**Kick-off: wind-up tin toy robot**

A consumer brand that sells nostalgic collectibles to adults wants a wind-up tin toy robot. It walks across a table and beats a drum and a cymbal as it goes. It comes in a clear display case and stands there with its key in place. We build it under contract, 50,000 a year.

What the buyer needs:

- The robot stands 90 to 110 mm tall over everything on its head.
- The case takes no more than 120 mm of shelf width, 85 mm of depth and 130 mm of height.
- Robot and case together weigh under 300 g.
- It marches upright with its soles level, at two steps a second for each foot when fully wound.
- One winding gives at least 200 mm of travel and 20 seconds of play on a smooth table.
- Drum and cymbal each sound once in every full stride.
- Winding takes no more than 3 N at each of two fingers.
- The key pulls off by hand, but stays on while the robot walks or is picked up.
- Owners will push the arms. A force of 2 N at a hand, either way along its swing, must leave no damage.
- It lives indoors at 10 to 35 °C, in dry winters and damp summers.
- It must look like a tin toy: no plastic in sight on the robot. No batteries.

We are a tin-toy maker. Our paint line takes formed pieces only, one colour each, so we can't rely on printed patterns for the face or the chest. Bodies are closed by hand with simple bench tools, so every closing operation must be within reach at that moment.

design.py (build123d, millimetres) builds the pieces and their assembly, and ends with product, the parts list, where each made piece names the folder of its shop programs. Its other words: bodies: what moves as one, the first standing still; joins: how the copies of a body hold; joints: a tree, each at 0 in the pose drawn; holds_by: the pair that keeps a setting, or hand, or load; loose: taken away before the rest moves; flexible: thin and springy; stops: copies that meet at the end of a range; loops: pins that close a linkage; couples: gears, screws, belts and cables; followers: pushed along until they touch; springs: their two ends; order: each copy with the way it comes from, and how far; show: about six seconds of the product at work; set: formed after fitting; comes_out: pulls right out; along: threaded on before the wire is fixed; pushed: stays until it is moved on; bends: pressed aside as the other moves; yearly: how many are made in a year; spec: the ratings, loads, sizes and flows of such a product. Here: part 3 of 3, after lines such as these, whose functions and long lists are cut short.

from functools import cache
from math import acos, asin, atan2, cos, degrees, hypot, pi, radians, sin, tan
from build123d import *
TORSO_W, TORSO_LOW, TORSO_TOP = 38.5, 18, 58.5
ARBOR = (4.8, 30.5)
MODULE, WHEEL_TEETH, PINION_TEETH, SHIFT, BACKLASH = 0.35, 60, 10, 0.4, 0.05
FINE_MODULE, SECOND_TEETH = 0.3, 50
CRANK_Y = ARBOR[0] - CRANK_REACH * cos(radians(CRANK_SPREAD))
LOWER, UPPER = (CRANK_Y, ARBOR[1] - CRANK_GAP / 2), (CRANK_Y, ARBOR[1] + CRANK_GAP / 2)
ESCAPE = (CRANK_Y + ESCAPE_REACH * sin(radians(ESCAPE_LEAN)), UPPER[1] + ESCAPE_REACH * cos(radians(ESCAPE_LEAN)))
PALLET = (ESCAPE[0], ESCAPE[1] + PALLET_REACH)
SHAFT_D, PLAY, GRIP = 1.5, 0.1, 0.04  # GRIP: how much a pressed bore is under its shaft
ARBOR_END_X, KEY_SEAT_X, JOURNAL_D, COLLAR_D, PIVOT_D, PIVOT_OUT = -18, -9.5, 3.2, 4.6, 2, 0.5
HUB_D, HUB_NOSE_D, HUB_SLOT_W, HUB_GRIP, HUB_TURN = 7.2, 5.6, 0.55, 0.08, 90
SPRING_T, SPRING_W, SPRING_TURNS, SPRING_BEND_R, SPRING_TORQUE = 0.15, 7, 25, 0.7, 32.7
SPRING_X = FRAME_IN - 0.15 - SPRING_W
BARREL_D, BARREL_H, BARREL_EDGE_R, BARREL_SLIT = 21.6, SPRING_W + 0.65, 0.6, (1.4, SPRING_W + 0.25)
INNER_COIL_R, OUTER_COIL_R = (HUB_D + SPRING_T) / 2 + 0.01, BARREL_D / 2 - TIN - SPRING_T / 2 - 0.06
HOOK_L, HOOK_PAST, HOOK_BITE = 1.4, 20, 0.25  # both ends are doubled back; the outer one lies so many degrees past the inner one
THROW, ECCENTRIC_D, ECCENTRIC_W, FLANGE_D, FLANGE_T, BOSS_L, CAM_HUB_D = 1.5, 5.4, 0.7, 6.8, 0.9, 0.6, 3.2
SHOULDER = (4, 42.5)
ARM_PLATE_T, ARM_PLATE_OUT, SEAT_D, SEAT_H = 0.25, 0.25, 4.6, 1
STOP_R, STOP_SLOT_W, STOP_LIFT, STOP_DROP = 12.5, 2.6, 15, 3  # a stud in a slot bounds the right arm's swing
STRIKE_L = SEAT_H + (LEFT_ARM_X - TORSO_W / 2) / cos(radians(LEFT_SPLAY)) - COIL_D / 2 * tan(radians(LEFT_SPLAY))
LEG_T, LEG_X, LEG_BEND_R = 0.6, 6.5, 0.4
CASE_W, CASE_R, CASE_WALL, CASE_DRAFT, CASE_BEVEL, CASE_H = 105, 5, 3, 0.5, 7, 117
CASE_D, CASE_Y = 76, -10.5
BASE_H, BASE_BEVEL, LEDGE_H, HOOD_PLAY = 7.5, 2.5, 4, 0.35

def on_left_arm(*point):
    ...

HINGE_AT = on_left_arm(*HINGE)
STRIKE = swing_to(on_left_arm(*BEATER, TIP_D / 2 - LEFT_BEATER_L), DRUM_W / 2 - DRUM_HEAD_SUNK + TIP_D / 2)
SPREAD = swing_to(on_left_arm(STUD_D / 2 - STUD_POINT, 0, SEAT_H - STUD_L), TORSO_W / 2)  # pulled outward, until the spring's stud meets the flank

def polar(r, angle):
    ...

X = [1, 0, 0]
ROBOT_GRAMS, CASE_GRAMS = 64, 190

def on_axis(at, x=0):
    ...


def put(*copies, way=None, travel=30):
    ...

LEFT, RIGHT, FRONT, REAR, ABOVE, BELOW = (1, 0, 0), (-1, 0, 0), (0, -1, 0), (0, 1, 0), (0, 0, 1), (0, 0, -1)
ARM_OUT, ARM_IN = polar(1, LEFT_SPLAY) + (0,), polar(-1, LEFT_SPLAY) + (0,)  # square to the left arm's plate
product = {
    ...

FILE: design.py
    "joints": [
        {"name": "hood", "type": "slide", "on": "base", "moves": "hood", "at": [0, CASE_Y, LEDGE_H], "axis": list(ABOVE), "range": [0, CASE_H], "comes_out": True},
        {"name": "bob", "type": "slide", "on": "base", "moves": "torso", "at": [0, 0, BASE_H], "axis": list(ABOVE), "range": [0, 2 * THROW], "loose": True},
        {"name": "run", "type": "hinge", "on": "torso", "moves": "main wheel", "at": on_axis(ARBOR), "axis": list(RIGHT)},
        {"name": "wind", "type": "hinge", "on": "main wheel", "moves": "arbor", "at": on_axis(ARBOR), "axis": X, "holds_by": ["Ratchet-1", "Main wheel-1"]},
        {"name": "key", "type": "slide", "on": "arbor", "moves": "key", "at": on_axis(ARBOR, ARBOR_END_X), "axis": list(RIGHT), "range": [0, 10], "comes_out": True,
         "holds_by": ["Key clip-1", "Arbor-1"]},
        {"name": "lower crank", "type": "hinge", "on": "torso", "moves": "lower crank", "at": on_axis(LOWER), "axis": X},
        {"name": "upper crank", "type": "hinge", "on": "torso", "moves": "upper crank", "at": on_axis(UPPER), "axis": X},
        {"name": "escape", "type": "hinge", "on": "torso", "moves": "escape wheel", "at": on_axis(ESCAPE), "axis": X},
        {"name": "pallet", "type": "hinge", "on": "torso", "moves": "pallet", "at": on_axis(PALLET), "axis": X, "range": [-8, 8]},
        {"name": "left leg", "type": "hinge", "on": "lower crank", "moves": "left leg", "at": on_axis((CRANK_Y + THROW, LOWER[1]), LEG_X), "axis": X},
        {"name": "right leg", "type": "hinge", "on": "lower crank", "moves": "right leg", "at": on_axis((CRANK_Y - THROW, LOWER[1]), -LEG_X), "axis": X},
        {"name": "right arm", "type": "hinge", "on": "torso", "moves": "right arm", "at": on_axis(SHOULDER, -TORSO_W / 2), "axis": list(RIGHT), "range": [0, STOP_LIFT]},
        {"name": "left arm", "type": "hinge", "on": "torso", "moves": "left arm", "at": list(HINGE_AT), "axis": list(BELOW), "range": [SPREAD, STRIKE]},
    ],
    "stops": [{"joint": "right arm", "at": STOP_LIFT, "between": ["Stud-2", "Right side-1"]}, {"joint": "right arm", "at": 0, "between": ["Tip-2", "Cymbal-1"]},
              {"joint": "left arm", "at": STRIKE, "between": ["Tip-1", "Drum lid-1"]}, {"joint": "left arm", "at": SPREAD, "between": ["Stud-1", "Left side-1"]}],
    "loops": [{"between": [leg, "upper crank"], "type": "slot", "at": on_axis((CRANK_Y + side * THROW, UPPER[1]), side * LEG_X), "axis": X, "along": [0, 0, 1]}
              for leg, side in (("left leg", 1), ("right leg", -1))],
    "couples": [
        {"follows": "lower crank", "drive": "run", "ratio": WHEEL_TEETH / PINION_TEETH, "between": ["Pinion-1", "Main wheel-1"]},
        {"follows": "upper crank", "drive": "run", "ratio": WHEEL_TEETH / PINION_TEETH, "between": ["Second wheel-1", "Main wheel-1"]},
        {"follows": "escape", "drive": "upper crank", "ratio": -SECOND_TEETH / PINION_TEETH, "between": ["Escape wheel-1", "Second wheel-1"]},
    ],
    "followers": [
        {"joint": "pallet", "between": ["Pallet-1", "Escape wheel-1"], "pushed": True},
        {"joint": "right arm", "between": ["Lever-1", "Snail cam-1"], "toward": -1},
        {"joint": "left arm", "between": ["Finger-1", "Ramp cam-1"], "toward": 1},
    ],
    "bends": [["Ratchet-1", "Main wheel-1"], ["Key clip-1", "Arbor-1"]],
    "springs": [
        {"copy": "Mainspring-1", "from": ["arbor", on_axis(tuple(Vector(*ARBOR) + Vector(*polar(INNER_COIL_R - 2 * SPRING_BEND_R, HUB_TURN))), SPRING_X + SPRING_W / 2)],
         "to": ["torso", on_axis(tuple(Vector(*ARBOR) + Vector(*polar(BARREL_D / 2, HUB_TURN - HOOK_PAST))), SPRING_X + SPRING_W / 2)]},
        {"copy": "Strike spring-1", "from": ["torso", list(on_left_arm(0, 0, SEAT_H - STRIKE_L))], "to": ["left arm", list(on_left_arm(0, 0, SEAT_H))]},
    ],
    "order": [
        # The mainspring is wound on its hub in a winder's sleeve and pushed from there into the barrel
        {"group": "coil", "steps": [put("Hub-1"), put("Mainspring-1", way=LEFT)]},
        {"group": "barrel", "steps": [put("Barrel-1"), put("@coil", way=LEFT)]},
        {"group": "arbor", "steps": [put("Arbor-1"), put("Main wheel-1", way=LEFT), put("Ratchet-1", way=LEFT), put("@barrel", way=LEFT)]},
        {"group": "lower crank", "steps": [put("Lower shaft-1"), put("Pinion-1", way=RIGHT)]},
        {"group": "upper crank", "steps": [put("Upper shaft-1"), put("Second wheel-1", way=RIGHT)]},
        {"group": "pallet", "steps": [put("Pallet pin-1"), put("Pallet-1", way=RIGHT)]},
        {"group": "left leg", "steps": [put("Left leg-1"), put("Foot-1", way=ABOVE, travel=45), put("Leg cover-1", way=LEFT)]},
        {"group": "right leg", "steps": [put("Right leg-1"), put("Foot-2", way=ABOVE, travel=45), put("Leg cover-2", way=RIGHT)]},
        {"group": "cap", "steps": [put("Cap-1"), put("Antenna-1", way=ABOVE)]},
        {"group": "head", "steps": [put("Head-1"), put("Ear-1", way=LEFT), put("Ear-2", way=RIGHT), put("Neck-1", way=BELOW), put("@cap", way=ABOVE), put("Head back-1", way=REAR)]},
        {"group": "drum", "steps": [put("Drum shell-1"), put("Post-1", way=ABOVE), put("Cymbal-1", way=ABOVE), put("Knob-1", way=ABOVE)]},
        {"group": "front", "steps": [put("Chest-1"), put("@head", way=ABOVE), put("@drum", way=FRONT), put("Drum lid-1", way=LEFT)]},
        # Each arm is riveted on the bench and mounted on its flank, where an anvil reaches every tail; the flanks then close the torso
        {"group": "left hand", "steps": [put("Left arm plate-1"), put("Stud-1", "Ferrule-1", way=ARM_IN), put("Left stem-1", way=ARM_IN), put("Tip-1", way=ARM_IN)]},
        {"group": "hinge", "steps": [put("Yoke-1"), put("Finger-1", way=ARM_IN), put("Hinge bracket-1", way=LEFT), put("Hinge pin-1", way=ABOVE)]},
        {"group": "left flank", "steps": [put("Left side-1"), put("@hinge", way=RIGHT), put("Strike spring-1", way=ARM_OUT), put("@left hand", way=ARM_OUT), put("Left arm-1", way=ARM_OUT)]},
        {"group": "right arm", "steps": [put("Right arm plate-1"), put("Shoulder shaft-1", "Stud-2", "Ferrule-2", way=LEFT), put("Right stem-1", way=LEFT), put("Tip-2", way=LEFT),
                                         put("Right arm-1", way=RIGHT)]},
        {"group": "right flank", "steps": [put("Right side-1"), put("Bush-1", way=LEFT), put("@right arm", way=RIGHT), put("Lever-1", way=LEFT)]},
        {"group": "key", "steps": [put("Key-1"), put("Key clip-1", way=ABOVE)]},
        put("Left plate-1"), put("@arbor", way=RIGHT), put("Escape wheel-1", way=RIGHT), put("@pallet", way=RIGHT),
        put("@lower crank", way=RIGHT), put("@upper crank", way=RIGHT, travel=40), put("Right plate-1", way=RIGHT),
        put("@left leg", way=LEFT), put("Eccentric-1", "Eccentric-3", way=LEFT), put("@right leg", way=RIGHT), put("Eccentric-2", "Eccentric-4", way=RIGHT),
        put("Snail cam-1", way=RIGHT), put("Ramp cam-1", way=LEFT),
        put("Back-1", way=REAR), put("@front", way=FRONT, travel=45), put("@left flank", way=LEFT), put("@right flank", way=RIGHT),
        put("@key", way=RIGHT), put("Case base-1", way=BELOW), put("Case hood-1", way=ABOVE, travel=CASE_H),
    ],
    "show": [{"move": {"hood": CASE_H}, "seconds": 0.7}, {"move": {"wind": 360, "bob": PLAY}, "seconds": 1.2},
             *[{"move": {"run": run, "bob": PLAY + THROW * abs(sin(radians(run * WHEEL_TEETH / PINION_TEETH)))}, "seconds": 1 / 16, "steady": True} for run in range(5, 361, 5)]],
    "spec": {"size": [CASE_W, CASE_D, CASE_H], "grams": ROBOT_GRAMS + CASE_GRAMS,
             "work": [{"drive": "run", "by": "spring", "out": "left arm", "travel": STRIKE, "rated": SPRING_TORQUE}]},
}
